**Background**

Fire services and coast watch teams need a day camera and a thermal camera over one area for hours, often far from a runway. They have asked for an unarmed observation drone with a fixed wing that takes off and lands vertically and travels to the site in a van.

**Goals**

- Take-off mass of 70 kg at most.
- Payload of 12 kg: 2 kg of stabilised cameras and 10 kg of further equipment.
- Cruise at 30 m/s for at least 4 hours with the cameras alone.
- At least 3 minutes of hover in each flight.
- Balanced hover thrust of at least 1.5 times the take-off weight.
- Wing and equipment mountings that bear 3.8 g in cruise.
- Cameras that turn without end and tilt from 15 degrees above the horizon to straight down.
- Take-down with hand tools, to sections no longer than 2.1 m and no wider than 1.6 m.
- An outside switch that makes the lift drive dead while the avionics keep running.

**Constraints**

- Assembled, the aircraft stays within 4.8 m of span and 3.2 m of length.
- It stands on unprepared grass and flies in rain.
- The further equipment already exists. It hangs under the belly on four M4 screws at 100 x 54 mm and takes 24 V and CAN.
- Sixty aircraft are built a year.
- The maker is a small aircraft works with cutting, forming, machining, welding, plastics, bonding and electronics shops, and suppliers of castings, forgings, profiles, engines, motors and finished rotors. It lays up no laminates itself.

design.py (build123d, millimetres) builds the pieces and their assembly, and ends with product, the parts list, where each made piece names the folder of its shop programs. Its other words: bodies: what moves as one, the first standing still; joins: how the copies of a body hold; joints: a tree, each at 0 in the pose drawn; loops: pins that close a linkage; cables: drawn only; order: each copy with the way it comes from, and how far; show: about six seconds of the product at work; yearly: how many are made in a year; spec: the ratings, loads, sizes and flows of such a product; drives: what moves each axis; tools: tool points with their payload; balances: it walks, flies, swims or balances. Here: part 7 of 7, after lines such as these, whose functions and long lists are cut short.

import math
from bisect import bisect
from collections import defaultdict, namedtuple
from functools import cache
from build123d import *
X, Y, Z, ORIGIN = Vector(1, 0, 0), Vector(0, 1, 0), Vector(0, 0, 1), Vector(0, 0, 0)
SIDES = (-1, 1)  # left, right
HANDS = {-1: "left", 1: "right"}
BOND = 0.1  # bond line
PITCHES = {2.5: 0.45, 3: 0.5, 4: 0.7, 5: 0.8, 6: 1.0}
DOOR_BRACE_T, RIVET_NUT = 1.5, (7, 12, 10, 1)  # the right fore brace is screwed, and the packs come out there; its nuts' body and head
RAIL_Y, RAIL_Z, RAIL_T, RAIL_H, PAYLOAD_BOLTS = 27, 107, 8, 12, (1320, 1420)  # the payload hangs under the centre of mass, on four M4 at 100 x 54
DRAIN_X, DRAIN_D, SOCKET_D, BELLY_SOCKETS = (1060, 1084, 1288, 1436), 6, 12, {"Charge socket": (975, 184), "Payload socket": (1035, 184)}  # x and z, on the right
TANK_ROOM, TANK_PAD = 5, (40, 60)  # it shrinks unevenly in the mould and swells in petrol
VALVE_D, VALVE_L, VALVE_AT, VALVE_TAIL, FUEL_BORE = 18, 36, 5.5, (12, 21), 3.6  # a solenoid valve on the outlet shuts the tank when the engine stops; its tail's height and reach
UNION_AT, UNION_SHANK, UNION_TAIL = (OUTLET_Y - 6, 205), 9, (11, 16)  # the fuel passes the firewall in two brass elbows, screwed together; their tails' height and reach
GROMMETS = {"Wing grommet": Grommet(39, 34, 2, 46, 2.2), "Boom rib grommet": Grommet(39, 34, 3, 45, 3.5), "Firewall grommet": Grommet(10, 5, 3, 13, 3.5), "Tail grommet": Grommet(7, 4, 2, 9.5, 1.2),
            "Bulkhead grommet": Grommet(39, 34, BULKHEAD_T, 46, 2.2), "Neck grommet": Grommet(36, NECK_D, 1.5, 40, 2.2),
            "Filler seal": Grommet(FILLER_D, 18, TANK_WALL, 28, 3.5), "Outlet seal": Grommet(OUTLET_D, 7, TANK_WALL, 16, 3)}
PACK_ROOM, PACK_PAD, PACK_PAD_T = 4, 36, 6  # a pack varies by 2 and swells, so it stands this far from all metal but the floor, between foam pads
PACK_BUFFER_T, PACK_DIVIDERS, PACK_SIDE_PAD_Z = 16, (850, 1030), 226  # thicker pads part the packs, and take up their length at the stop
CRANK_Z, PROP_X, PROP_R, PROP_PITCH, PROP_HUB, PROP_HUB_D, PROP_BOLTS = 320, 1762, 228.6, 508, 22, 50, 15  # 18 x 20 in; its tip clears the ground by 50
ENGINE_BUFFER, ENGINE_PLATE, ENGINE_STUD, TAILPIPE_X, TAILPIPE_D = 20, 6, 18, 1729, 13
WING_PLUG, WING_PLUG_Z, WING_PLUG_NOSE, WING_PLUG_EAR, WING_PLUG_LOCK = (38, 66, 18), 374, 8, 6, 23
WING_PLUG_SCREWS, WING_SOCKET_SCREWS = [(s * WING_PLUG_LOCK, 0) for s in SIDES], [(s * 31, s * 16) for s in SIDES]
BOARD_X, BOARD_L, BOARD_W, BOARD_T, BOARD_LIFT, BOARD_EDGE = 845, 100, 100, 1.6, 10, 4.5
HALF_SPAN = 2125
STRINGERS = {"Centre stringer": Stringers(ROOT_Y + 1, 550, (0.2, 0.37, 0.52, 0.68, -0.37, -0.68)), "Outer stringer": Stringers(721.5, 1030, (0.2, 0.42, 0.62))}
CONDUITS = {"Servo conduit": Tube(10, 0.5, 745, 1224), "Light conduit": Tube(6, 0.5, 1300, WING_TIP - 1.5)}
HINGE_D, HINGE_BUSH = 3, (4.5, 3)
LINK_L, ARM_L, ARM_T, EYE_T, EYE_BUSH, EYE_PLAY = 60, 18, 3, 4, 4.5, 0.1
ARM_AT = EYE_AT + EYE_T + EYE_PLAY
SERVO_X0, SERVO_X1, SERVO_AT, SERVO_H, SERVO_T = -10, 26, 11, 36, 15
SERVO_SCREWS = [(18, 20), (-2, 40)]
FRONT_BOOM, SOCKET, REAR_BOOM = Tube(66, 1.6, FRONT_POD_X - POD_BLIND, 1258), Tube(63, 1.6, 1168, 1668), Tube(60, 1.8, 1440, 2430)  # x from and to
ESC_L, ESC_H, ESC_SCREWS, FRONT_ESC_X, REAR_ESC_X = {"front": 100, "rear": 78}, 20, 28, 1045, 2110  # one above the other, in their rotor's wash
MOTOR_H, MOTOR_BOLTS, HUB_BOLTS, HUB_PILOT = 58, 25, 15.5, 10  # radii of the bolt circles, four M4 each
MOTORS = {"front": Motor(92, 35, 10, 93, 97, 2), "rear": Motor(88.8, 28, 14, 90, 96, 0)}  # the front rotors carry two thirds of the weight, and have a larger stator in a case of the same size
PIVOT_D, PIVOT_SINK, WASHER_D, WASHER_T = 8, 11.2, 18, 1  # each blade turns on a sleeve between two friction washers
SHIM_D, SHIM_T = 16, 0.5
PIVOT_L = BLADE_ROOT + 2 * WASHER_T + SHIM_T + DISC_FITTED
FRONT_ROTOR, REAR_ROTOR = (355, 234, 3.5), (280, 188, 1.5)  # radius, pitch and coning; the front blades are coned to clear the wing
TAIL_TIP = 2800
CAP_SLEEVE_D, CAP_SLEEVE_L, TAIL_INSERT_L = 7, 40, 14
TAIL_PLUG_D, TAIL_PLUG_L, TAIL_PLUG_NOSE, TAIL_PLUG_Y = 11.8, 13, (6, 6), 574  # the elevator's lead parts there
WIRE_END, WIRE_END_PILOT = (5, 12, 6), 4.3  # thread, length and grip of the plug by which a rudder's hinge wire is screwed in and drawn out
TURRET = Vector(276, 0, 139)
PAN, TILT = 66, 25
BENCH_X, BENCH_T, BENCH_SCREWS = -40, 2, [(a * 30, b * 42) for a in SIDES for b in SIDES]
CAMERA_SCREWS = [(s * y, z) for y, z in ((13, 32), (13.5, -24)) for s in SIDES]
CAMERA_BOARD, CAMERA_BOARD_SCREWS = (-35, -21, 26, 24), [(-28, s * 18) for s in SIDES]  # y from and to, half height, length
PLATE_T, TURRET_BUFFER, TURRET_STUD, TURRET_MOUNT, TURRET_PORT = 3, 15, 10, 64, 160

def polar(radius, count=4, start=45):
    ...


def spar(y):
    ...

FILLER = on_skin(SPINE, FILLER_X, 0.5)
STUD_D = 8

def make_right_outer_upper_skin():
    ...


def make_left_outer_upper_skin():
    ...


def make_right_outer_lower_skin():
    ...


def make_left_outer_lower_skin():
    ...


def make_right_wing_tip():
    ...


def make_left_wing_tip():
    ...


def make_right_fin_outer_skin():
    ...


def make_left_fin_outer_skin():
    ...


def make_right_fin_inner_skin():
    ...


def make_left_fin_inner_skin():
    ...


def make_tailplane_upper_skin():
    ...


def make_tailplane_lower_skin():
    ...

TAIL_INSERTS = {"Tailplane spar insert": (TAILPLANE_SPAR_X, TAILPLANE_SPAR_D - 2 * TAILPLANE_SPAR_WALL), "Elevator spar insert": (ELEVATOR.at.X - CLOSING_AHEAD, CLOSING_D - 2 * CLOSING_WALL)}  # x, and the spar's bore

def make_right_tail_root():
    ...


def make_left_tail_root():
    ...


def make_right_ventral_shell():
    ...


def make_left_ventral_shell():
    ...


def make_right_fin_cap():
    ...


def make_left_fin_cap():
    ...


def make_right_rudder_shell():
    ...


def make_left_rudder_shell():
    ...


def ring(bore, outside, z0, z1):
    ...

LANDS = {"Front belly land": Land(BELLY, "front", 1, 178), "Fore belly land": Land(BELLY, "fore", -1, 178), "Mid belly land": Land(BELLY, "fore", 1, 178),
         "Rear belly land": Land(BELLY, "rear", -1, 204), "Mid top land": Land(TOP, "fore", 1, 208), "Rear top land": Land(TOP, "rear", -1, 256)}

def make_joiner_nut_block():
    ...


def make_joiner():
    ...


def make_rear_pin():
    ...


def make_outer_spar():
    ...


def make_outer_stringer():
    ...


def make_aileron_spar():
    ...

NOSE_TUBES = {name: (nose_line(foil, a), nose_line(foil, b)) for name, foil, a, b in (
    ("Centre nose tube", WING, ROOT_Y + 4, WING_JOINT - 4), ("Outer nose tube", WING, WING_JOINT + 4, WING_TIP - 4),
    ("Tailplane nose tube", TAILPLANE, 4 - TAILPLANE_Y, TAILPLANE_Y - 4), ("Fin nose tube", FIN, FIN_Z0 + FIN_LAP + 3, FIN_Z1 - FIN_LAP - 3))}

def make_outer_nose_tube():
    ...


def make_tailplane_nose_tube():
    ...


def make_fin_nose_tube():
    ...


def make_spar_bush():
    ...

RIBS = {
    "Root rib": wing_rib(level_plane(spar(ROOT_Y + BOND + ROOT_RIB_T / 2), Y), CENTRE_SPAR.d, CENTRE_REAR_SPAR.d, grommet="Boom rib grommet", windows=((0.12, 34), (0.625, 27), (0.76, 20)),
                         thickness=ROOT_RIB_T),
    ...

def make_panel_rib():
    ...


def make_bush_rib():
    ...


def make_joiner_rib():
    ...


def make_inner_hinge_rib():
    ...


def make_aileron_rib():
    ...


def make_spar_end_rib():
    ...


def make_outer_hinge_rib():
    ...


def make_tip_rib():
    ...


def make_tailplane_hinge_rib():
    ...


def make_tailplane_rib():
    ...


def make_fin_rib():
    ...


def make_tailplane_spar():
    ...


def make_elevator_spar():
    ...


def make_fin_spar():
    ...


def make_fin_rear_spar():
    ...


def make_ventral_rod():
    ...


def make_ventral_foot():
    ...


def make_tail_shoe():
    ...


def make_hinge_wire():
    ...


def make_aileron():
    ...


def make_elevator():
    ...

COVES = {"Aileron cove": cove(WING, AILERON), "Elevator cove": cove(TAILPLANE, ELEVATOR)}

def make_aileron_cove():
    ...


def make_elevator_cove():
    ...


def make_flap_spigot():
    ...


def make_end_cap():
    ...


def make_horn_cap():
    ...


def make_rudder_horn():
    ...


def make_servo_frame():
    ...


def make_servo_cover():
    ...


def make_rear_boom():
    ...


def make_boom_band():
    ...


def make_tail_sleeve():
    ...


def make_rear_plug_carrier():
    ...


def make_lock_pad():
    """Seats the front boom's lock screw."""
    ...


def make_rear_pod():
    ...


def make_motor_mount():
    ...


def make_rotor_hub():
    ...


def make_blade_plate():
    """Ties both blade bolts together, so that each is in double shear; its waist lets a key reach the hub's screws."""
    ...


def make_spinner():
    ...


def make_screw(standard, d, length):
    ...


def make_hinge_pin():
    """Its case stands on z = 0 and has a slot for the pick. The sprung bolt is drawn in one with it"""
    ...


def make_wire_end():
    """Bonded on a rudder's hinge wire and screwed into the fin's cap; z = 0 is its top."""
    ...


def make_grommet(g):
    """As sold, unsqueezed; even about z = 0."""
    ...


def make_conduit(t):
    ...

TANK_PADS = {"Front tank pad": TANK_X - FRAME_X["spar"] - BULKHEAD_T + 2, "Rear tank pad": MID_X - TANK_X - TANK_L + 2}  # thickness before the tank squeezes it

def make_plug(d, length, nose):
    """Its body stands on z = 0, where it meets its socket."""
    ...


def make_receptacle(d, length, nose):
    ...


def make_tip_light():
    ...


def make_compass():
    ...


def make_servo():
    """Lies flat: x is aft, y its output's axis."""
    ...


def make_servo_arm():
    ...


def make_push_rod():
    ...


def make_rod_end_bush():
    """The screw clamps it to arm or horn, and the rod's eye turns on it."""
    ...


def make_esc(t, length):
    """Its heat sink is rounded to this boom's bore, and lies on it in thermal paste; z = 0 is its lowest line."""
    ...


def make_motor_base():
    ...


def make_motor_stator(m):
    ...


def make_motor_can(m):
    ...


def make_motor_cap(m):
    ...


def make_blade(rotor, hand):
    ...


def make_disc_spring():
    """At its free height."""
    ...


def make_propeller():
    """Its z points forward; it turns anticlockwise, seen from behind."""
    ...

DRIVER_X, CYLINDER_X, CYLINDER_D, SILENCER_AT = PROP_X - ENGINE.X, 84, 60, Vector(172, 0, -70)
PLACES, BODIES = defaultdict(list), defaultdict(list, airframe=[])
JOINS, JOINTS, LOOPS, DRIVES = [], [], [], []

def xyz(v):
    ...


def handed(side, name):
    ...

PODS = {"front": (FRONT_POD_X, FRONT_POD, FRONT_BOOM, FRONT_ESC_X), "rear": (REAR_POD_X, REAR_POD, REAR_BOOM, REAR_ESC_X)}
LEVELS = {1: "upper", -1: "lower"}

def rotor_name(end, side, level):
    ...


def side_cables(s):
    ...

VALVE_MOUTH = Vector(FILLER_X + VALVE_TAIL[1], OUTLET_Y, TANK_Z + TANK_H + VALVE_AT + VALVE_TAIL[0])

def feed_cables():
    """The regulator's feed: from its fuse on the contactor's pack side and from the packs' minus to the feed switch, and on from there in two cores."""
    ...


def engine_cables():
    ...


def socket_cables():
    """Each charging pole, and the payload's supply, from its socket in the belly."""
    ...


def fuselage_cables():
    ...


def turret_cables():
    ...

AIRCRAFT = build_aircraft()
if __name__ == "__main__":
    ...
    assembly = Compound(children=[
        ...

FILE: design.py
        *[place * piece for piece in [make_screw("ISO10642", 3, 10)] for place in PLACES["Countersunk screw M3x10"]],  # Countersunk screw M3x10
        *[place * piece for piece in [make_motor_mount()] for place in PLACES["Motor mount"]],  # Motor mount
        *[place * piece for piece in [make_motor_stator(MOTORS["front"])] for place in PLACES["Front lift motor stator"]],  # Front lift motor stator
        *[place * piece for piece in [make_motor_can(MOTORS["front"])] for place in PLACES["Front lift motor magnet can"]],  # Front lift motor magnet can
        *[place * piece for piece in [make_motor_base()] for place in PLACES["Front lift motor base"]],  # Front lift motor base
        *[place * piece for piece in [make_motor_cap(MOTORS["front"])] for place in PLACES["Front lift motor bell"]],  # Front lift motor bell
        *[place * piece for piece in [ring(17.7, 28, 0, 8)] for place in PLACES["Front lift motor outer ring"]],  # Front lift motor outer ring
        *[place * piece for piece in [ring(12, 17.1, 0, 8)] for place in PLACES["Front lift motor inner ring"]],  # Front lift motor inner ring
        *[place * piece for piece in [make_motor_stator(MOTORS["rear"])] for place in PLACES["Lift motor stator"]],  # Lift motor stator
        *[place * piece for piece in [make_motor_can(MOTORS["rear"])] for place in PLACES["Lift motor magnet can"]],  # Lift motor magnet can
        *[place * piece for piece in [make_motor_base()] for place in PLACES["Lift motor base"]],  # Lift motor base
        *[place * piece for piece in [make_motor_cap(MOTORS["rear"])] for place in PLACES["Lift motor bell"]],  # Lift motor bell
        *[place * piece for piece in [ring(17.7, 28, 0, 8)] for place in PLACES["Lift motor outer ring"]],  # Lift motor outer ring
        *[place * piece for piece in [ring(12, 17.1, 0, 8)] for place in PLACES["Lift motor inner ring"]],  # Lift motor inner ring
        *[place * piece for piece in [make_screw("ISO4762", 4, 10)] for place in PLACES["Cap screw M4x10"]],  # Cap screw M4x10
        *[place * piece for piece in [make_lock_pad()] for place in PLACES["Lock pad"]],  # Lock pad
        *[place * piece for piece in [make_screw("ISO7380", 4, 16)] for place in PLACES["Button screw M4x16"]],  # Button screw M4x16
        *[place * piece for piece in [make_rear_boom()] for place in PLACES["Rear boom"]],  # Rear boom
        *[place * piece for piece in [make_esc(REAR_BOOM, ESC_L["rear"])] for place in PLACES["Rear motor controller"]],  # Rear motor controller
        *[place * piece for piece in [make_rear_pod()] for place in PLACES["Rear pod"]],  # Rear pod
        *[place * piece for piece in [make_rear_plug_carrier()] for place in PLACES["Rear plug carrier"]],  # Rear plug carrier
        *[place * piece for piece in [make_boom_band()] for place in PLACES["Boom band"]],  # Boom band
        *[place * piece for piece in [make_tail_sleeve()] for place in PLACES["Tail sleeve"]],  # Tail sleeve
        *[place * piece for piece in [make_left_tail_root()] for place in PLACES["Left tail root"]],  # Left tail root
        *[place * piece for piece in [make_right_tail_root()] for place in PLACES["Right tail root"]],  # Right tail root
        *[place * piece for piece in [make_ventral_rod()] for place in PLACES["Ventral rod"]],  # Ventral rod
        *[place * piece for piece in [make_ventral_foot()] for place in PLACES["Ventral foot"]],  # Ventral foot
        *[place * piece for piece in [make_left_ventral_shell()] for place in PLACES["Left ventral shell"]],  # Left ventral shell
        *[place * piece for piece in [make_right_ventral_shell()] for place in PLACES["Right ventral shell"]],  # Right ventral shell
        *[place * piece for piece in [make_tail_shoe()] for place in PLACES["Tail shoe"]],  # Tail shoe
        *[place * piece for piece in [make_fin_spar()] for place in PLACES["Fin spar"]],  # Fin spar
        *[place * piece for piece in [make_fin_rib()] for place in PLACES["Fin rib"]],  # Fin rib
        *[place * piece for piece in [make_grommet(GROMMETS["Tail grommet"])] for place in PLACES["Tail grommet"]],  # Tail grommet
        *[place * piece for piece in [make_fin_rear_spar()] for place in PLACES["Fin rear spar"]],  # Fin rear spar
        *[place * piece for piece in [make_screw("ISO7380", 4, 10)] for place in PLACES["Button screw M4x10"]],  # Button screw M4x10
        PLACES["Tailplane spar"][0] * make_tailplane_spar(),  # Tailplane spar-1
        PLACES["Elevator spar"][0] * make_elevator_spar(),  # Elevator spar-1
        PLACES["Tailplane lower skin"][0] * make_tailplane_lower_skin(),  # Tailplane lower skin-1
        *[place * piece for piece in [make_tailplane_hinge_rib()] for place in PLACES["Tailplane hinge rib"]],  # Tailplane hinge rib
        *[place * piece for piece in [ring(3.05, HINGE_BUSH[0], 0, HINGE_BUSH[1])] for place in PLACES["Hinge bush"]],  # Hinge bush
        *[place * piece for piece in [make_tailplane_rib()] for place in PLACES["Tailplane rib"]],  # Tailplane rib
        *[place * piece for piece in [make_elevator_cove()] for place in PLACES["Elevator cove"]],  # Elevator cove
        *[place * piece for piece in [make_elevator()] for place in PLACES["Elevator"]],  # Elevator
        *[place * piece for piece in [make_flap_spigot()] for place in PLACES["Flap spigot"]],  # Flap spigot
        *[place * piece for piece in [make_horn_cap()] for place in PLACES["Horn cap"]],  # Horn cap
        *[place * piece for piece in [make_hinge_pin()] for place in PLACES["Hinge pin"]],  # Hinge pin
        *[place * piece for piece in [make_end_cap()] for place in PLACES["End cap"]],  # End cap
        *[place * piece for piece in [make_servo_frame()] for place in PLACES["Servo frame"]],  # Servo frame
        PLACES["Tailplane nose tube"][0] * make_tailplane_nose_tube(),  # Tailplane nose tube-1
        PLACES["Tailplane upper skin"][0] * make_tailplane_upper_skin(),  # Tailplane upper skin-1
        *[place * piece for piece in [make_servo()] for place in PLACES["Servo"]],  # Servo
        *[place * piece for piece in [make_servo_arm()] for place in PLACES["Servo arm"]],  # Servo arm
        *[place * piece for piece in [make_servo_cover()] for place in PLACES["Servo cover"]],  # Servo cover
        *[place * piece for piece in [make_push_rod()] for place in PLACES["Push rod"]],  # Push rod
        *[place * piece for piece in [make_rod_end_bush()] for place in PLACES["Rod end bush"]],  # Rod end bush
        PLACES["Left fin cap"][0] * make_left_fin_cap(),  # Left fin cap-1
        PLACES["Right fin cap"][0] * make_right_fin_cap(),  # Right fin cap-1
        *[place * piece for piece in [ring(4, TAIL_INSERTS["Tailplane spar insert"][1] - BOND, 0, TAIL_INSERT_L)] for place in PLACES["Tailplane spar insert"]],  # Tailplane spar insert
        *[place * piece for piece in [ring(4, TAIL_INSERTS["Elevator spar insert"][1] - BOND, 0, TAIL_INSERT_L)] for place in PLACES["Elevator spar insert"]],  # Elevator spar insert
        *[place * piece for piece in [ring(4.2, CAP_SLEEVE_D, 0, CAP_SLEEVE_L)] for place in PLACES["Cap sleeve"]],  # Cap sleeve
        *[place * piece for piece in [make_receptacle(TAIL_PLUG_D, TAIL_PLUG_L, TAIL_PLUG_NOSE)] for place in PLACES["Tail socket"]],  # Tail socket
        *[place * piece for piece in [make_plug(TAIL_PLUG_D - 2, TAIL_PLUG_L, TAIL_PLUG_NOSE)] for place in PLACES["Tail plug"]],  # Tail plug
        *[place * piece for piece in [make_screw("ISO4762", 4, 50)] for place in PLACES["Cap screw M4x50"]],  # Cap screw M4x50
        *[place * piece for piece in [make_left_rudder_shell()] for place in PLACES["Left rudder shell"]],  # Left rudder shell
        *[place * piece for piece in [make_right_rudder_shell()] for place in PLACES["Right rudder shell"]],  # Right rudder shell
        *[place * piece for piece in [make_rudder_horn()] for place in PLACES["Rudder horn"]],  # Rudder horn
        *[place * piece for piece in [make_hinge_wire()] for place in PLACES["Hinge wire"]],  # Hinge wire
        *[place * piece for piece in [make_wire_end()] for place in PLACES["Wire end"]],  # Wire end
        PLACES["Left fin inner skin"][0] * make_left_fin_inner_skin(),  # Left fin inner skin-1
        *[place * piece for piece in [make_fin_nose_tube()] for place in PLACES["Fin nose tube"]],  # Fin nose tube
        PLACES["Left fin outer skin"][0] * make_left_fin_outer_skin(),  # Left fin outer skin-1
        *[place * piece for piece in [make_joiner()] for place in PLACES["Joiner"]],  # Joiner
        *[place * piece for piece in [make_joiner_nut_block()] for place in PLACES["Joiner nut block"]],  # Joiner nut block
        *[place * piece for piece in [make_panel_rib()] for place in PLACES["Panel rib"]],  # Panel rib
        *[place * piece for piece in [make_bush_rib()] for place in PLACES["Bush rib"]],  # Bush rib
        *[place * piece for piece in [make_joiner_rib()] for place in PLACES["Joiner rib"]],  # Joiner rib
        *[place * piece for piece in [make_rear_pin()] for place in PLACES["Rear pin"]],  # Rear pin
        *[place * piece for piece in [make_outer_spar()] for place in PLACES["Outer spar"]],  # Outer spar
        *[place * piece for piece in [make_spar_bush()] for place in PLACES["Spar bush"]],  # Spar bush
        *[place * piece for piece in [make_inner_hinge_rib()] for place in PLACES["Inner hinge rib"]],  # Inner hinge rib
        *[place * piece for piece in [make_aileron_rib()] for place in PLACES["Aileron rib"]],  # Aileron rib
        *[place * piece for piece in [make_spar_end_rib()] for place in PLACES["Spar end rib"]],  # Spar end rib
        *[place * piece for piece in [make_conduit(CONDUITS["Servo conduit"])] for place in PLACES["Servo conduit"]],  # Servo conduit
        *[place * piece for piece in [make_aileron_spar()] for place in PLACES["Aileron spar"]],  # Aileron spar
        *[place * piece for piece in [make_aileron_cove()] for place in PLACES["Aileron cove"]],  # Aileron cove
        *[place * piece for piece in [make_aileron()] for place in PLACES["Aileron"]],  # Aileron
        *[place * piece for piece in [make_outer_stringer()] for place in PLACES["Outer stringer"]],  # Outer stringer
        *[place * piece for piece in [make_outer_hinge_rib()] for place in PLACES["Outer hinge rib"]],  # Outer hinge rib
        PLACES["Left outer lower skin"][0] * make_left_outer_lower_skin(),  # Left outer lower skin-1
        *[place * piece for piece in [make_tip_rib()] for place in PLACES["Tip rib"]],  # Tip rib
        *[place * piece for piece in [make_outer_nose_tube()] for place in PLACES["Outer nose tube"]],  # Outer nose tube
        *[place * piece for piece in [make_conduit(CONDUITS["Light conduit"])] for place in PLACES["Light conduit"]],  # Light conduit
        PLACES["Left outer upper skin"][0] * make_left_outer_upper_skin(),  # Left outer upper skin-1
        *[place * piece for piece in [make_compass()] for place in PLACES["Compass"]],  # Compass
        PLACES["Left wing tip"][0] * make_left_wing_tip(),  # Left wing tip-1
        PLACES["Left tip light"][0] * make_tip_light(),  # Left tip light-1
        *[place * piece for piece in [make_screw("ISO4762", 4, 12)] for place in PLACES["Cap screw M4x12"]],  # Cap screw M4x12
        *[place * piece for piece in [make_rotor_hub()] for place in PLACES["Rotor hub"]],  # Rotor hub
        *[place * piece for piece in [make_screw("ISO10642", 5, 30)] for place in PLACES["Countersunk screw M5x30"]],  # Countersunk screw M5x30
        *[place * piece for piece in [ring(5.2, PIVOT_D, 0, PIVOT_L)] for place in PLACES["Pivot sleeve"]],  # Pivot sleeve
        *[place * piece for piece in [ring(PIVOT_D + BOND, WASHER_D, 0, WASHER_T)] for place in PLACES["Friction washer"]],  # Friction washer
        *[place * piece for piece in [ring(PIVOT_D + BOND, SHIM_D, 0, SHIM_T)] for place in PLACES["Shim washer"]],  # Shim washer
        *[place * piece for piece in [make_disc_spring()] for place in PLACES["Disc spring"]],  # Disc spring
        *[place * piece for piece in [make_blade(FRONT_ROTOR, -1)] for place in PLACES["Front blade CW"]],  # Front blade CW
        *[place * piece for piece in [make_blade_plate()] for place in PLACES["Blade plate"]],  # Blade plate
        *[place * piece for piece in [make_blade(FRONT_ROTOR, 1)] for place in PLACES["Front blade CCW"]],  # Front blade CCW
        *[place * piece for piece in [make_blade(REAR_ROTOR, 1)] for place in PLACES["Rear blade CCW"]],  # Rear blade CCW
        *[place * piece for piece in [make_blade(REAR_ROTOR, -1)] for place in PLACES["Rear blade CW"]],  # Rear blade CW
        PLACES["Right fin inner skin"][0] * make_right_fin_inner_skin(),  # Right fin inner skin-1
        PLACES["Right fin outer skin"][0] * make_right_fin_outer_skin(),  # Right fin outer skin-1
        PLACES["Right outer lower skin"][0] * make_right_outer_lower_skin(),  # Right outer lower skin-1
        PLACES["Right outer upper skin"][0] * make_right_outer_upper_skin(),  # Right outer upper skin-1
        PLACES["Right wing tip"][0] * make_right_wing_tip(),  # Right wing tip-1
        PLACES["Right tip light"][0] * make_tip_light(),  # Right tip light-1
        PLACES["Propeller"][0] * make_propeller(),  # Propeller-1
        *[place * piece for piece in [make_screw("ISO4762", 5, 30)] for place in PLACES["Cap screw M5x30"]],  # Cap screw M5x30
        PLACES["Spinner"][0] * make_spinner(),  # Spinner-1
    ])

LIGHT, DARK, BLACK, BARE = "#9a9ba0 paint", "#2e2f33 paint", "black plastic", "aluminium"
SHEET, STRUCTURE, PLASTIC = "aluminium 5052-H32", "aluminium 6061-T6", "ASA"
ANODISED, POD_GREY = "black anodised", "#55565b paint"


def both_hands(*names):
    return [handed(s, name) for name in names for s in SIDES]


MADE = [
    (SHEET, LIGHT, ["Hatch", "Fore cover", "Mid top", "Cowl top", "Spine floor", "Spine nose", "Spine cover", "Spine tail", "Tailplane upper skin", "Tailplane lower skin", *COVES,
                    *both_hands("bay side", "centre upper skin", "centre lower skin", "outer upper skin", "outer lower skin")]),
    (SHEET, DARK, ["Fore belly", "Mid belly", "Cowl belly", "Servo cover", *both_hands("bay belly", "fin outer skin", "fin inner skin")]),
    (PLASTIC, LIGHT, ["Nose cone", "Intake lip"]),
    (PLASTIC, DARK, ["Belly pad", "Turret collar", "Ball front", "Ball rear", "Cheek",
                     *both_hands("keel", "wing tip", "inner saddle", "outer saddle", "tail root", "fin cap", "rudder shell", "ventral shell")]),
    (PLASTIC, BLACK, both_hands("intake screen")),
    (PLASTIC, POD_GREY, ["Pod plate"]),
    (STRUCTURE, LIGHT, ["Boom socket", "Spine end"]),
    ("aluminium 6063-T6", LIGHT, ["Aileron", "Elevator"]),
    (STRUCTURE, DARK, [*both_hands("front boom"), "Rear boom", "Boom band", "End plate", "Lock pad"]),
    (STRUCTURE, POD_GREY, ["Front pod", "Rear pod"]),
    (STRUCTURE, ANODISED, ["Motor mount", "Rotor hub", "Blade plate", "Spinner", "End cap", "Horn cap", "Rudder horn", "Yoke arm"]),
    (STRUCTURE, BARE, ["Nose frame", "Bay frame", "Front frame", "Fore frame", "Spar frame", "Tank frame", "Rear frame", *LANDS, "Lower longeron", "Upper longeron", "Floor", "Tank floor", "Avionics shelf",
                       "Fore brace", "Door brace", "Mid brace", "Pack stop", "Payload rail", "Wing deck", "Deck pad", "Lip former", "Front former", "Rear former", "Spine wall", "Anchor", "Nut plate", "Boom nut block", "Joiner nut block", "Boom ring", *NOSE_TUBES,
                       "Turret shelf", "Isolator plate", "Yoke bridge", "Camera bench", "Gimbal shaft", "Gimbal housing", "Bearing cap", "Idler stub", "Idler hub",
                       "Centre spar", "Centre rear spar", "Rear pin", "Spar bush", "Pin bush", "Aileron spar", *STRINGERS, "Flap spigot", "Main collar", "Rear collar", *both_hands("main pylon", "rear pylon"),
                       "Boom cradle", "Carrier lug", "Front plug carrier", "Rear plug carrier", "Socket carrier", *RIBS, "Servo frame", "Tail sleeve", "Tailplane spar", "Elevator spar", "Fin spar", "Fin rear spar", "Firewall"]),
    ("aluminium 7075-T6", BARE, ["Joiner", "Outer spar", "Keel beam", "Ventral rod", "Ventral foot"]),
    ("stainless steel 304", "stainless steel", ["Hinge wire"]),
    ("acetal (POM)", BLACK, ["Shoe", "Tail shoe"]),
    ("HDPE", "white plastic", ["Fuel tank"]),
    ("FR4", "green plastic", ["Power board"]),
]
STANDARDS = {"Button screw": "ISO7380", "Cap screw": "ISO4762", "Countersunk screw": "ISO10642", "Tapping screw": "TAPPING"}


def thread(d, a, b, male=False, pitch=None):
    return {"male": male, "d": d, "pitch": pitch or PITCHES[d], "from": xyz(a), "to": xyz(b)}


def tapped(d, points, z0, z1):
    return [thread(d, (x, y, z0), (x, y, z1)) for x, y in points]


def studs(d, height, length):
    return [thread(d, (0, 0, 0), (0, 0, -length), True), thread(d, (0, 0, height), (0, 0, height + length), True)]


def bought(name, grams, finish=BLACK, threads=(), **more):
    return {"bought": name, "grams": grams, "finish": finish, **({"threads": list(threads)} if threads else {}), **more}


UNITS = {
    "Autopilot": ("autopilot with IMU, barometer and air data, CAN, serial port, two supply inputs, 5 V 1 A and 9 to 30 V", 110),
    "Backup battery": ("lithium backup battery 5S 18.5 V 1.3 Ah with charger 24 V 0.3 A, protection, thermistor and remote switch input", 190),
    "Payload computer": ("payload computer with video encoder, 12 V 15 W", 260), "Radio": ("data and video radio, Ethernet and serial port, 12 V 15 W", 150),
    "Contactor": ("DC contactor 60 V 500 A, 900 A for 30 s, with 400 A slow fuse, precharge, and on its pack side a 15 A charge fuse and a 20 A feed fuse, coil 24 V 0.2 A", 385),
    "Feed switch": ("solid-state battery switch 60 V 20 A, both ways, with remote input", 35),
    "Bus block": ("bus block 60 V 400 A, 800 A peak, with current sensor, CAN hub 24 V and the wing's harness sockets, four fused outputs 150 A and four 125 A on plug-in contacts", 340),
    "Engine controller": ("engine controller with ignition and outputs for fuel pump and valve, CAN, 24 V 1 A", 140),
    "Regulator": ("starter-generator regulator 600 W with propeller parking, CAN, 58 V 3.5 A to the packs, 24 V 15 A from generator or packs", 200),
    "Fuel pump": ("fuel pump with filter, 3 bar, 24 V 0.5 A", 90)}
FRONT_LIFT_MOTOR = "brushless outrunner 104 x 58, stator 92 x 35, 52 V, 160 rpm/V, 8 N m at 135 A, 205 A peak, with Hall sensors"
CONTROLLERS = {"front": ("160 A, 220 A peak", 140), "rear": ("120 A, 150 A peak", 110)}
LIFT_MOTOR = "brushless outrunner 104 x 58, 52 V, 160 rpm/V, 5 N m at 85 A, 135 A peak, with Hall sensors"
ENGINE_UNIT = "injected two-stroke petrol engine 100 cc 5 kW with starter-generator, cooling fan, shroud and silencer"
SERVO_UNIT = "CAN servo actuator 15 mm, 24 V 0.8 A, 3 N m, with arm"
PUSH_ROD = "push rod M3 with two bushed rod ends, 60 mm centres"
CONNECTOR = "keyed rack connector 14 mm with floating insert, 12 ways 5 A, {}"
BOOM_CONNECTOR = "keyed rack connector 36 mm with floating insert, four contacts 150 A, 250 A for 30 s, and eight 5 A, {}"
WING_CONNECTOR = "keyed and sealed rectangular connector 38 x 66, sixteen contacts 150 A, 250 A for 30 s, and twenty-four 5 A, {}"
TAIL_CONNECTOR = "keyed and sealed circular connector 12 mm, 4 ways 3 A, plug and socket"
GIMBAL_MOTOR, SLIP_RING = "frameless torque motor 50 x 8, bore 26, 0.25 N m", "capsule slip ring 12.5 mm, 12 ways 2 A"
STUD = [thread(STUD_D, (0, 0, 0), (0, 0, -10), True, 1.25)]
PANEL_THREAD = [thread(SOCKET_D, (0, 0, 0), (0, 0, -14), True, 1.75)]
BOUGHT = {
    **{name: {"bought": f"{STANDARDS[kind]} {size}", "finish": "blackened steel"} for name in PLACES for kind, _, size in [name.rpartition(" ")] if kind in STANDARDS},
    **{name: bought(*unit, ANODISED) for name, unit in UNITS.items()},
    **{name: bought(f"{'NBR tank' if 'seal' in name else 'rubber'} grommet for a {g.hole} mm hole, {g.hole} x {g.bore}, {g.panel} mm panel{f', lips {g.lip} thick' * (g.lip >= 3)}", round((g.rim ** 2 - g.bore ** 2) * (g.lip + 1) / 560, 1),
                    "black rubber", material="rubber NBR", flexible=True) for name, g in GROMMETS.items()},
    "Firewall grommet": bought("silicone grommet for a 10 mm hole, 10 x 5, 3 mm panel, lips 3.5 thick", 1.2, "black rubber", material="silicone", flexible=True),
    **{name: bought(f"PVC conduit {t.d} x {t.wall}, cut to length", round(t.d * (t.end - t.start) / 460), "white plastic", material="PVC") for name, t in CONDUITS.items()},
    **{f"Lock nut M{d}": {"bought": f"ISO10511 M{d}"} for d in (4, 5, 6)}, **{f"Thin nut M{d}": {"bought": f"ISO4035 M{d}"} for d in (STUD_D, SOCKET_D)}, "Clinch nut": {"bought": "CLINCH M5"},
    "Hinge pin": bought("spring-loaded hinge pin 3 mm, stainless, in a brass case 6 x 18, stroke 4", 2.8, "brass"),
    "Wire end": bought("threaded end M5 x 12 for 3 mm wire, hexagon socket", 1.3, "stainless steel", [thread(WIRE_END[0], (0, 0, 0), (0, 0, -WIRE_END[1]), True, -PITCHES[5])]),
    **{name: bought(f"threaded tube insert M4 for a {bore:g} mm bore, {TAIL_INSERT_L} long", 1.8, BARE, tapped(4, [(0, 0)], 0, TAIL_INSERT_L)) for name, (_, bore) in TAIL_INSERTS.items()},
    "Cap sleeve": bought("spacer tube 7 x 4.2 x 40", 2.7, BARE), "Tail plug": bought(TAIL_CONNECTOR, 3), "Tail socket": bought(TAIL_CONNECTOR, 3),
    "Rivet nut": bought("aluminium rivet nut M5, flat head", 0.8, BARE, tapped(5, [(0, 0)], -4, -RIVET_NUT[1])),
    "Hinge bush": bought("polymer plain bush 3 x 4.5 x 3", 0.04, "yellow plastic", material="acetal (POM)"),
    "Pivot sleeve": bought(f"hardened steel sleeve 8 x 5.2 x {PIVOT_L:g}", 2.1, "steel"), "Friction washer": bought("nylon friction washer 18 x 8 x 1", 0.2, "white plastic", material="PA6"),
    "Shim washer": bought("stainless shim washer 8 x 16 x 0.5", 0.6, "stainless steel"),
    "Disc spring": bought("stainless disc spring DIN 2093 B 16 x 8.2 x 0.6, free height 1.05", 0.7, "stainless steel", material="stainless spring steel 301", flexible=True),
    **{name: bought(f"self-adhesive foam pad {TANK_PAD[0]} x {TANK_PAD[1]} x {t:g}", round(t * 0.15, 1), "black rubber", material="foam") for name, t in TANK_PADS.items()},
    "Bearing outer ring": {"bought": "BEARING 6804"}, "Bearing inner ring": {"bought": "BEARING 6804"},
    "Circlip": bought("shaft circlip DIN 471 20 x 1.2, groove 19 x 1.3", 1.3, "blackened steel", material="spring steel", flexible=True),
    "Lip seal": bought("rotary shaft lip seal 40 x 50 x 4, NBR, without spring", 3, "black rubber", material="rubber NBR"),
    "Dryer": bought("desiccant cartridge 13 x 32 with breather membrane", 4, "white plastic"),
    "Lead bush": bought("soft PVC cable seal 13 x 3 x 16", 2.2, material="PVC"), "Lead sleeve": bought("PVC insulating sleeve 4.4 x 3.4 x 17", 0.2, material="PVC"),
    "Spacer": bought("spacer tube 8 x 5.3 x 18.5", 1.4, BARE),
    "Standoff": bought("hexagon standoff M3 x 10, tapped through", 1.5, "brass", tapped(3, [(0, 0)], 0, BOARD_LIFT)),
    # A buffer's steel plates and studs are one piece with its rubber
    "Turret buffer": bought("rubber buffer mount 15 x 15 M4, two studs 10 mm", 8.2, "black rubber", studs(4, TURRET_BUFFER, TURRET_STUD)),
    "Engine buffer": bought("chloroprene engine mount 25 x 20 M6, 70 Shore A, 200 N/mm along and 35 across, two studs 18 mm", 31, "black rubber", studs(6, ENGINE_BUFFER, ENGINE_STUD)),
    "Battery strap": bought("hook-and-loop strap 25 mm", 16, material="fabric"), "Tank strap": bought("hook-and-loop strap 25 mm, long", 22, material="fabric"),
    "Lift battery": bought("lithium pack 14S 52 V 12 Ah 30 C with balancer, protection, thermistor and sunk socket", 3700, "dark blue plastic"),
    "Pack plug": bought("keyed touch-safe battery plug with latches, two poles 60 V 200 A, 400 A for 30 s, for 50 mm2", 45, "orange plastic"),
    "Pack pad": bought(f"self-adhesive foam pad {PACK_PAD} x {PACK_PAD} x {PACK_PAD_T}", 0.5, "black rubber", material="foam"),
    "Pack buffer": bought(f"self-adhesive foam pad {PACK_PAD} x {PACK_PAD} x {PACK_BUFFER_T}", 1.3, "black rubber", material="foam"),
    "Pack edge pad": bought("self-adhesive sponge edge trim 12 x 12 for a 3 mm panel, 22 long", 0.4, "black rubber", material="foam"),
    "Wing plug": bought(WING_CONNECTOR.format("plug"), 85), "Wing socket": bought(WING_CONNECTOR.format("socket"), 95, threads=tapped(3, WING_PLUG_SCREWS, 0, WING_PLUG_EAR)),
    "Plug": bought(CONNECTOR.format("plug"), 7), "Socket": bought(CONNECTOR.format("socket"), 7),
    "Boom plug": bought(BOOM_CONNECTOR.format("plug"), 26), "Boom plug socket": bought(BOOM_CONNECTOR.format("socket"), 26),
    "Charge socket": bought("panel socket M12 with cap, 2 ways 63 V 12 A", 12, threads=PANEL_THREAD), "Payload socket": bought("panel socket M12 with cap, 8 ways 30 V 2 A", 12, threads=PANEL_THREAD),
    "Static port": bought("static pressure port with hose tail 3 mm", 0.5, BARE), "Compass": bought("three-axis magnetometer, CAN, 24 V 10 mA", 8),
    "Antenna": bought("post antenna, M8 stud", 20, threads=STUD), "Mast antenna": bought("mast antenna, M8 stud", 45, threads=STUD),
    "Satellite antenna": bought("satellite receiver with antenna, 5 V, M8 stud", 25, threads=STUD), "Arming switch": bought("arming and stop switch, four poles, off - avionics - armed, 24 V 2 A, M8 bush", 10, threads=STUD),
    "Pitot tube": bought("pitot tube 4 x 60", 5, "stainless steel"), "Rangefinder": bought("laser rangefinder, CAN, 5 V 0.1 A", 12),
    "Filler": bought("filler neck 30 mm with barbed spigot, earth tag and vented cap", 55, ANODISED),
    "Fuel outlet": bought("tank outlet with barbed spigot 8 mm and M8 x 1 thread", 6, "brass", [thread(STUD_D, (0, 0, VALVE_AT), (0, 0, 12), True, 1)]),
    "Fuel valve": bought("solenoid shut-off valve for petrol, normally closed, FKM seat, 24 V 3 W, M8 x 1 and hose tail", 45, ANODISED, [thread(STUD_D, (0, 0, 0), (0, 0, 8), pitch=1)]),
    "Fuel union": bought("bulkhead elbow with hose tail, male M8 x 1", 12, "brass", [thread(STUD_D, (0, 0, 0), (0, 0, -UNION_SHANK), True, 1)]),
    "Fuel elbow": bought("swivel elbow with hose tail, female M8 x 1", 9, "brass", [thread(STUD_D, (0, 0, 0), (0, 0, 7.5), pitch=1)]),
    "Left tip light": bought("LED position light, red, 24 V 1 W", 4, "#b02018 plastic"), "Right tip light": bought("LED position light, green, 24 V 1 W", 4, "#187a38 plastic"),
    "Servo": bought(SERVO_UNIT, 60, ANODISED, tapped(3, SERVO_SCREWS, -SERVO_T / 2, SERVO_T / 2)),
    "Servo arm": bought(SERVO_UNIT, 4, ANODISED, [thread(3, (ARM_L, ARM_AT, 0), (ARM_L, ARM_AT + ARM_T, 0))]),
    "Push rod": bought(PUSH_ROD, 5.4, "blackened steel"), "Rod end bush": bought(PUSH_ROD, 0.3, "brass"),
    **{f"{end.capitalize()} motor controller": bought(f"motor controller 14S {CONTROLLERS[end][0]}, CAN, with propeller parking, heat sink for a {t.d - 2 * t.wall:g} mm bore", CONTROLLERS[end][1], ANODISED,
                                                      tapped(3, [(s * ESC_SCREWS, 0) for s in SIDES], 0, 7)) for end, (_, _, t, _) in PODS.items()},
    "Front lift motor base": bought(FRONT_LIFT_MOTOR, 120, ANODISED, tapped(4, polar(MOTOR_BOLTS), 0, 8)), "Front lift motor stator": bought(FRONT_LIFT_MOTOR, 570, "copper"),
    "Front lift motor magnet can": bought(FRONT_LIFT_MOTOR, 260, "blackened steel"), "Front lift motor bell": bought(FRONT_LIFT_MOTOR, 115, ANODISED, tapped(4, polar(HUB_BOLTS), MOTOR_H, MOTOR_H - 10)),
    "Front lift motor outer ring": bought(FRONT_LIFT_MOTOR, 14, "steel"), "Front lift motor inner ring": bought(FRONT_LIFT_MOTOR, 7, "steel"),
    "Lift motor base": bought(LIFT_MOTOR, 120, ANODISED, tapped(4, polar(MOTOR_BOLTS), 0, 8)), "Lift motor stator": bought(LIFT_MOTOR, 420, "copper"),
    "Lift motor magnet can": bought(LIFT_MOTOR, 210, "blackened steel"), "Lift motor bell": bought(LIFT_MOTOR, 120, ANODISED, tapped(4, polar(HUB_BOLTS), MOTOR_H, MOTOR_H - 10)),
    "Lift motor outer ring": bought(LIFT_MOTOR, 14, "steel"), "Lift motor inner ring": bought(LIFT_MOTOR, 7, "steel"),
    **{f"{end} blade {hand}": bought(f"carbon folding blade {inches}, {hand}", grams) for end, inches, grams in (("Front", "28 x 9.2 in", 48), ("Rear", "22 x 7.4 in", 30)) for hand in ("CW", "CCW")},
    "Propeller": bought("carbon pusher propeller 18 x 20 in, wide blades", 170),
    "Engine": bought(ENGINE_UNIT, 3100, BARE),

    "Crankshaft": bought(ENGINE_UNIT, 960, "steel", tapped(5, polar(PROP_BOLTS), DRIVER_X, DRIVER_X - 11) + tapped(5, [(0, 0)], DRIVER_X + PROP_HUB - 2, DRIVER_X + 8)),
    "Silencer": bought(ENGINE_UNIT, 380, "blackened steel"), "Engine shroud": bought(ENGINE_UNIT, 110, BARE),
    "Gimbal stator": bought(GIMBAL_MOTOR, 83, "copper"), "Gimbal rotor": bought(GIMBAL_MOTOR, 32.5, "steel"),
    "Encoder ring": bought("magnetic encoder ring 28 x 20", 4), "Gimbal driver": bought("gimbal motor driver with encoder reader, CAN, 24 V 1 A in, 3 A phase", 12, "green plastic"),
    "Slip ring case": bought(SLIP_RING, 7), "Slip ring rotor": bought(SLIP_RING, 3),
    "Day camera": bought("zoom camera block, 12 V 4 W", 180, "#16324f plastic", [thread(3, (BENCH_X + BENCH_T, y, z), (BENCH_X + BENCH_T + 6, y, z)) for y, z in CAMERA_SCREWS[:2]]),
    "Thermal camera": bought("thermal camera core, 5 V 1 W", 60, threads=[thread(3, (BENCH_X + BENCH_T, y, z), (BENCH_X + BENCH_T + 6, y, z)) for y, z in CAMERA_SCREWS[2:]]),
    "Camera board": bought("camera interface board with three-axis gyro, CAN, 24 V in, 12 V 0.5 A and 5 V 0.5 A out", 30, "green plastic",
                           [thread(3, (BENCH_X + BENCH_T, y, z), (BENCH_X + BENCH_T + 6, y, z)) for y, z in CAMERA_BOARD_SCREWS]),
    "Day window": bought("coated glass window 40 x 2", 6, "clear", material="glass"), "Thermal window": bought("germanium window 22 x 2", 4, "#39414d plastic", material="glass"),
}
PAYLOAD_AT = Vector(sum(PAYLOAD_BOLTS) / 2, 0, RAIL_Z)
ROTORS = [rotor_name(end, s, level) for end in PODS for s in SIDES for level in LEVELS]

product = {
    "name": "Twin-boom VTOL observation drone",
    "yearly": 60,
    "pieces": {**{name: {"folder": name.lower().replace(" ", "_"), "material": material, "finish": finish} for material, finish, names in MADE for name in names}, **BOUGHT},
    "bodies": dict(BODIES),
    "joins": JOINS,
    "joints": JOINTS,
    "loops": LOOPS,
    "drives": DRIVES,
    "tools": [{"on": "Turret shelf-1", "at": xyz(TURRET), "payload_kg": 2}, {"on": "Payload rail-1", "at": xyz(PAYLOAD_AT), "payload_kg": 10}],  # of the 12 kg, the turret is 2
    "balances": True,
    # 52 V, two 14S packs, 330 A in the hover, 620 A at 1.6 g, 720 A at most, each by its plug and 50 mm2: plus through the contactor, minus straight to the bus block. From there eight fused pairs of 16 mm2
    #   and CAN run through the connector at the wing root and that of each boom, one to each motor controller (front: 160 A, 220 A peak, fused at 150 A; rear: 120 A, 150 A peak, fused at 125 A);
    #   three phases of 16 mm2 and the Hall lead go on through the pod to its lift motor (front 205 A peak, rear 135 A).
    # The regulator's feed, two cores of 2.5 mm2, is taken ahead of the contactor through a 20 A fuse and the feed switch, which the arming switch's fourth pole closes at avionics and armed.
    #   So the packs carry the avionics, charge the backup battery and start the engine while the lift motors are dead, and nothing over the tank is live when the switch is off.
    # 58 V 3.5 A, starter-generator through the regulator: charges the packs by that feed. On the ground, 58 V 12 A from the charge socket, ahead of the contactor.
    #   CAN runs on from the engine controller to the regulator, and tells it to start the engine and to park the propeller.
    # 24 V 15 A, regulator, which draws on the packs when the engine stands; 13 A with all at their peak. If it fails, the backup battery (21 V when full) takes over through a diode. A fuse each for:
    #   each wing (aileron servo 0.8 A, compass, tip light) and each tail (rudder and elevator servos 1.6 A), with CAN, by way of the bus block's harness sockets;
    #   turret 2.5 A with CAN: pan driver, and through the slip ring tilt driver and camera board; each driver feeds its stator and reads its encoder ring;
    #     the camera board makes 12 V for the day camera and 5 V for the thermal camera, and its gyro steadies both axes;
    #   engine controller 1.5 A with CAN: ignition, injector and throttle, fuel pump, fuel valve, rangefinder; the arming switch's second pole stops it, and the valve falls shut;
    #   contactor coil 0.2 A, through the arming switch's first pole and the autopilot's transistor: opening the switch cuts the lift motors; its third pole turns the backup battery on;
    #   payload socket 2 A with CAN; the bus block's hub and current sensor; the backup battery's charger 0.3 A;
    #   12 V 3 A, converter on the board: payload computer, radio with its two antennas; the radio has the video from the computer, and a serial lead of its own to the autopilot for commands and telemetry;
    #   5 V 3 A, converter on the board: autopilot, satellite receiver. The autopilot's second input comes straight from the backup battery, whose voltage it reads.
    "cables": [*side_cables(-1), *side_cables(1), *feed_cables(), *engine_cables(), *socket_cables(), *fuselage_cables(), *turret_cables()],
    "order": AIRCRAFT.steps,
    "show": [
        {"move": {**dict.fromkeys(ROTORS, 720), "pan": -PAN, "tilt": TILT}, "seconds": 1.5, "steady": True},
        {"move": {**dict.fromkeys(ROTORS, 1440), "pusher": 720, "left aileron": 20, "right aileron": -20, "left elevator": -25, "right elevator": -25, "left rudder": 25, "right rudder": -25,
                  "pan": -150, "tilt": -30}, "seconds": 1.5, "steady": True},
        {"move": {**dict.fromkeys(ROTORS, 1800), "pusher": 1800, "left aileron": -20, "right aileron": 20, "left elevator": 25, "right elevator": 25, "left rudder": -25, "right rudder": 25,
                  "pan": 20, "tilt": TILT - 90}, "seconds": 1.5, "steady": True},
        {"move": {"pusher": 2880, **{f"{hand} {surface}": 0 for hand in HANDS.values() for surface in ("aileron", "elevator", "rudder")}, "pan": 0, "tilt": 0}, "seconds": 1.5, "steady": True}],
    "spec": {"grams": 50000,  # an estimate: 70 kg at take-off, less 10 of fuel and 10 of further payload
             "volts": 52, "size": [TAIL_TIP, 2 * HALF_SPAN, None],
             "flows": [{"of": "petrol", "bar": 0, "in": xyz(FILLER.at - Z * 12), "out": xyz(VALVE_MOUTH - X * 2), "bore": 3}],  # from under the cap to the valve's hose tail
             "hot": {"Engine-1": 180, "Silencer-1": 400},
             "loads": [{"on": "Motor mount-1", "newtons": 360, "way": [0, 0, 1]}, {"on": "Motor mount-3", "newtons": 150, "way": [0, 0, 1]},  # a front and a rear rotor's full thrust
                       {"on": "Turret shelf-1", "newtons": 80, "way": [0, 0, -1]}, {"on": "Payload rail-1", "newtons": 190, "way": [0, 0, -1]},  # the turret, and half the payload, at 3.8 g
                       {"on": "Outer spar-2", "newtons": 600, "way": [0, 0, 1], "at": xyz(spar(1325))}]},  # an outer panel's lift less its weight, at 3.8 g
}
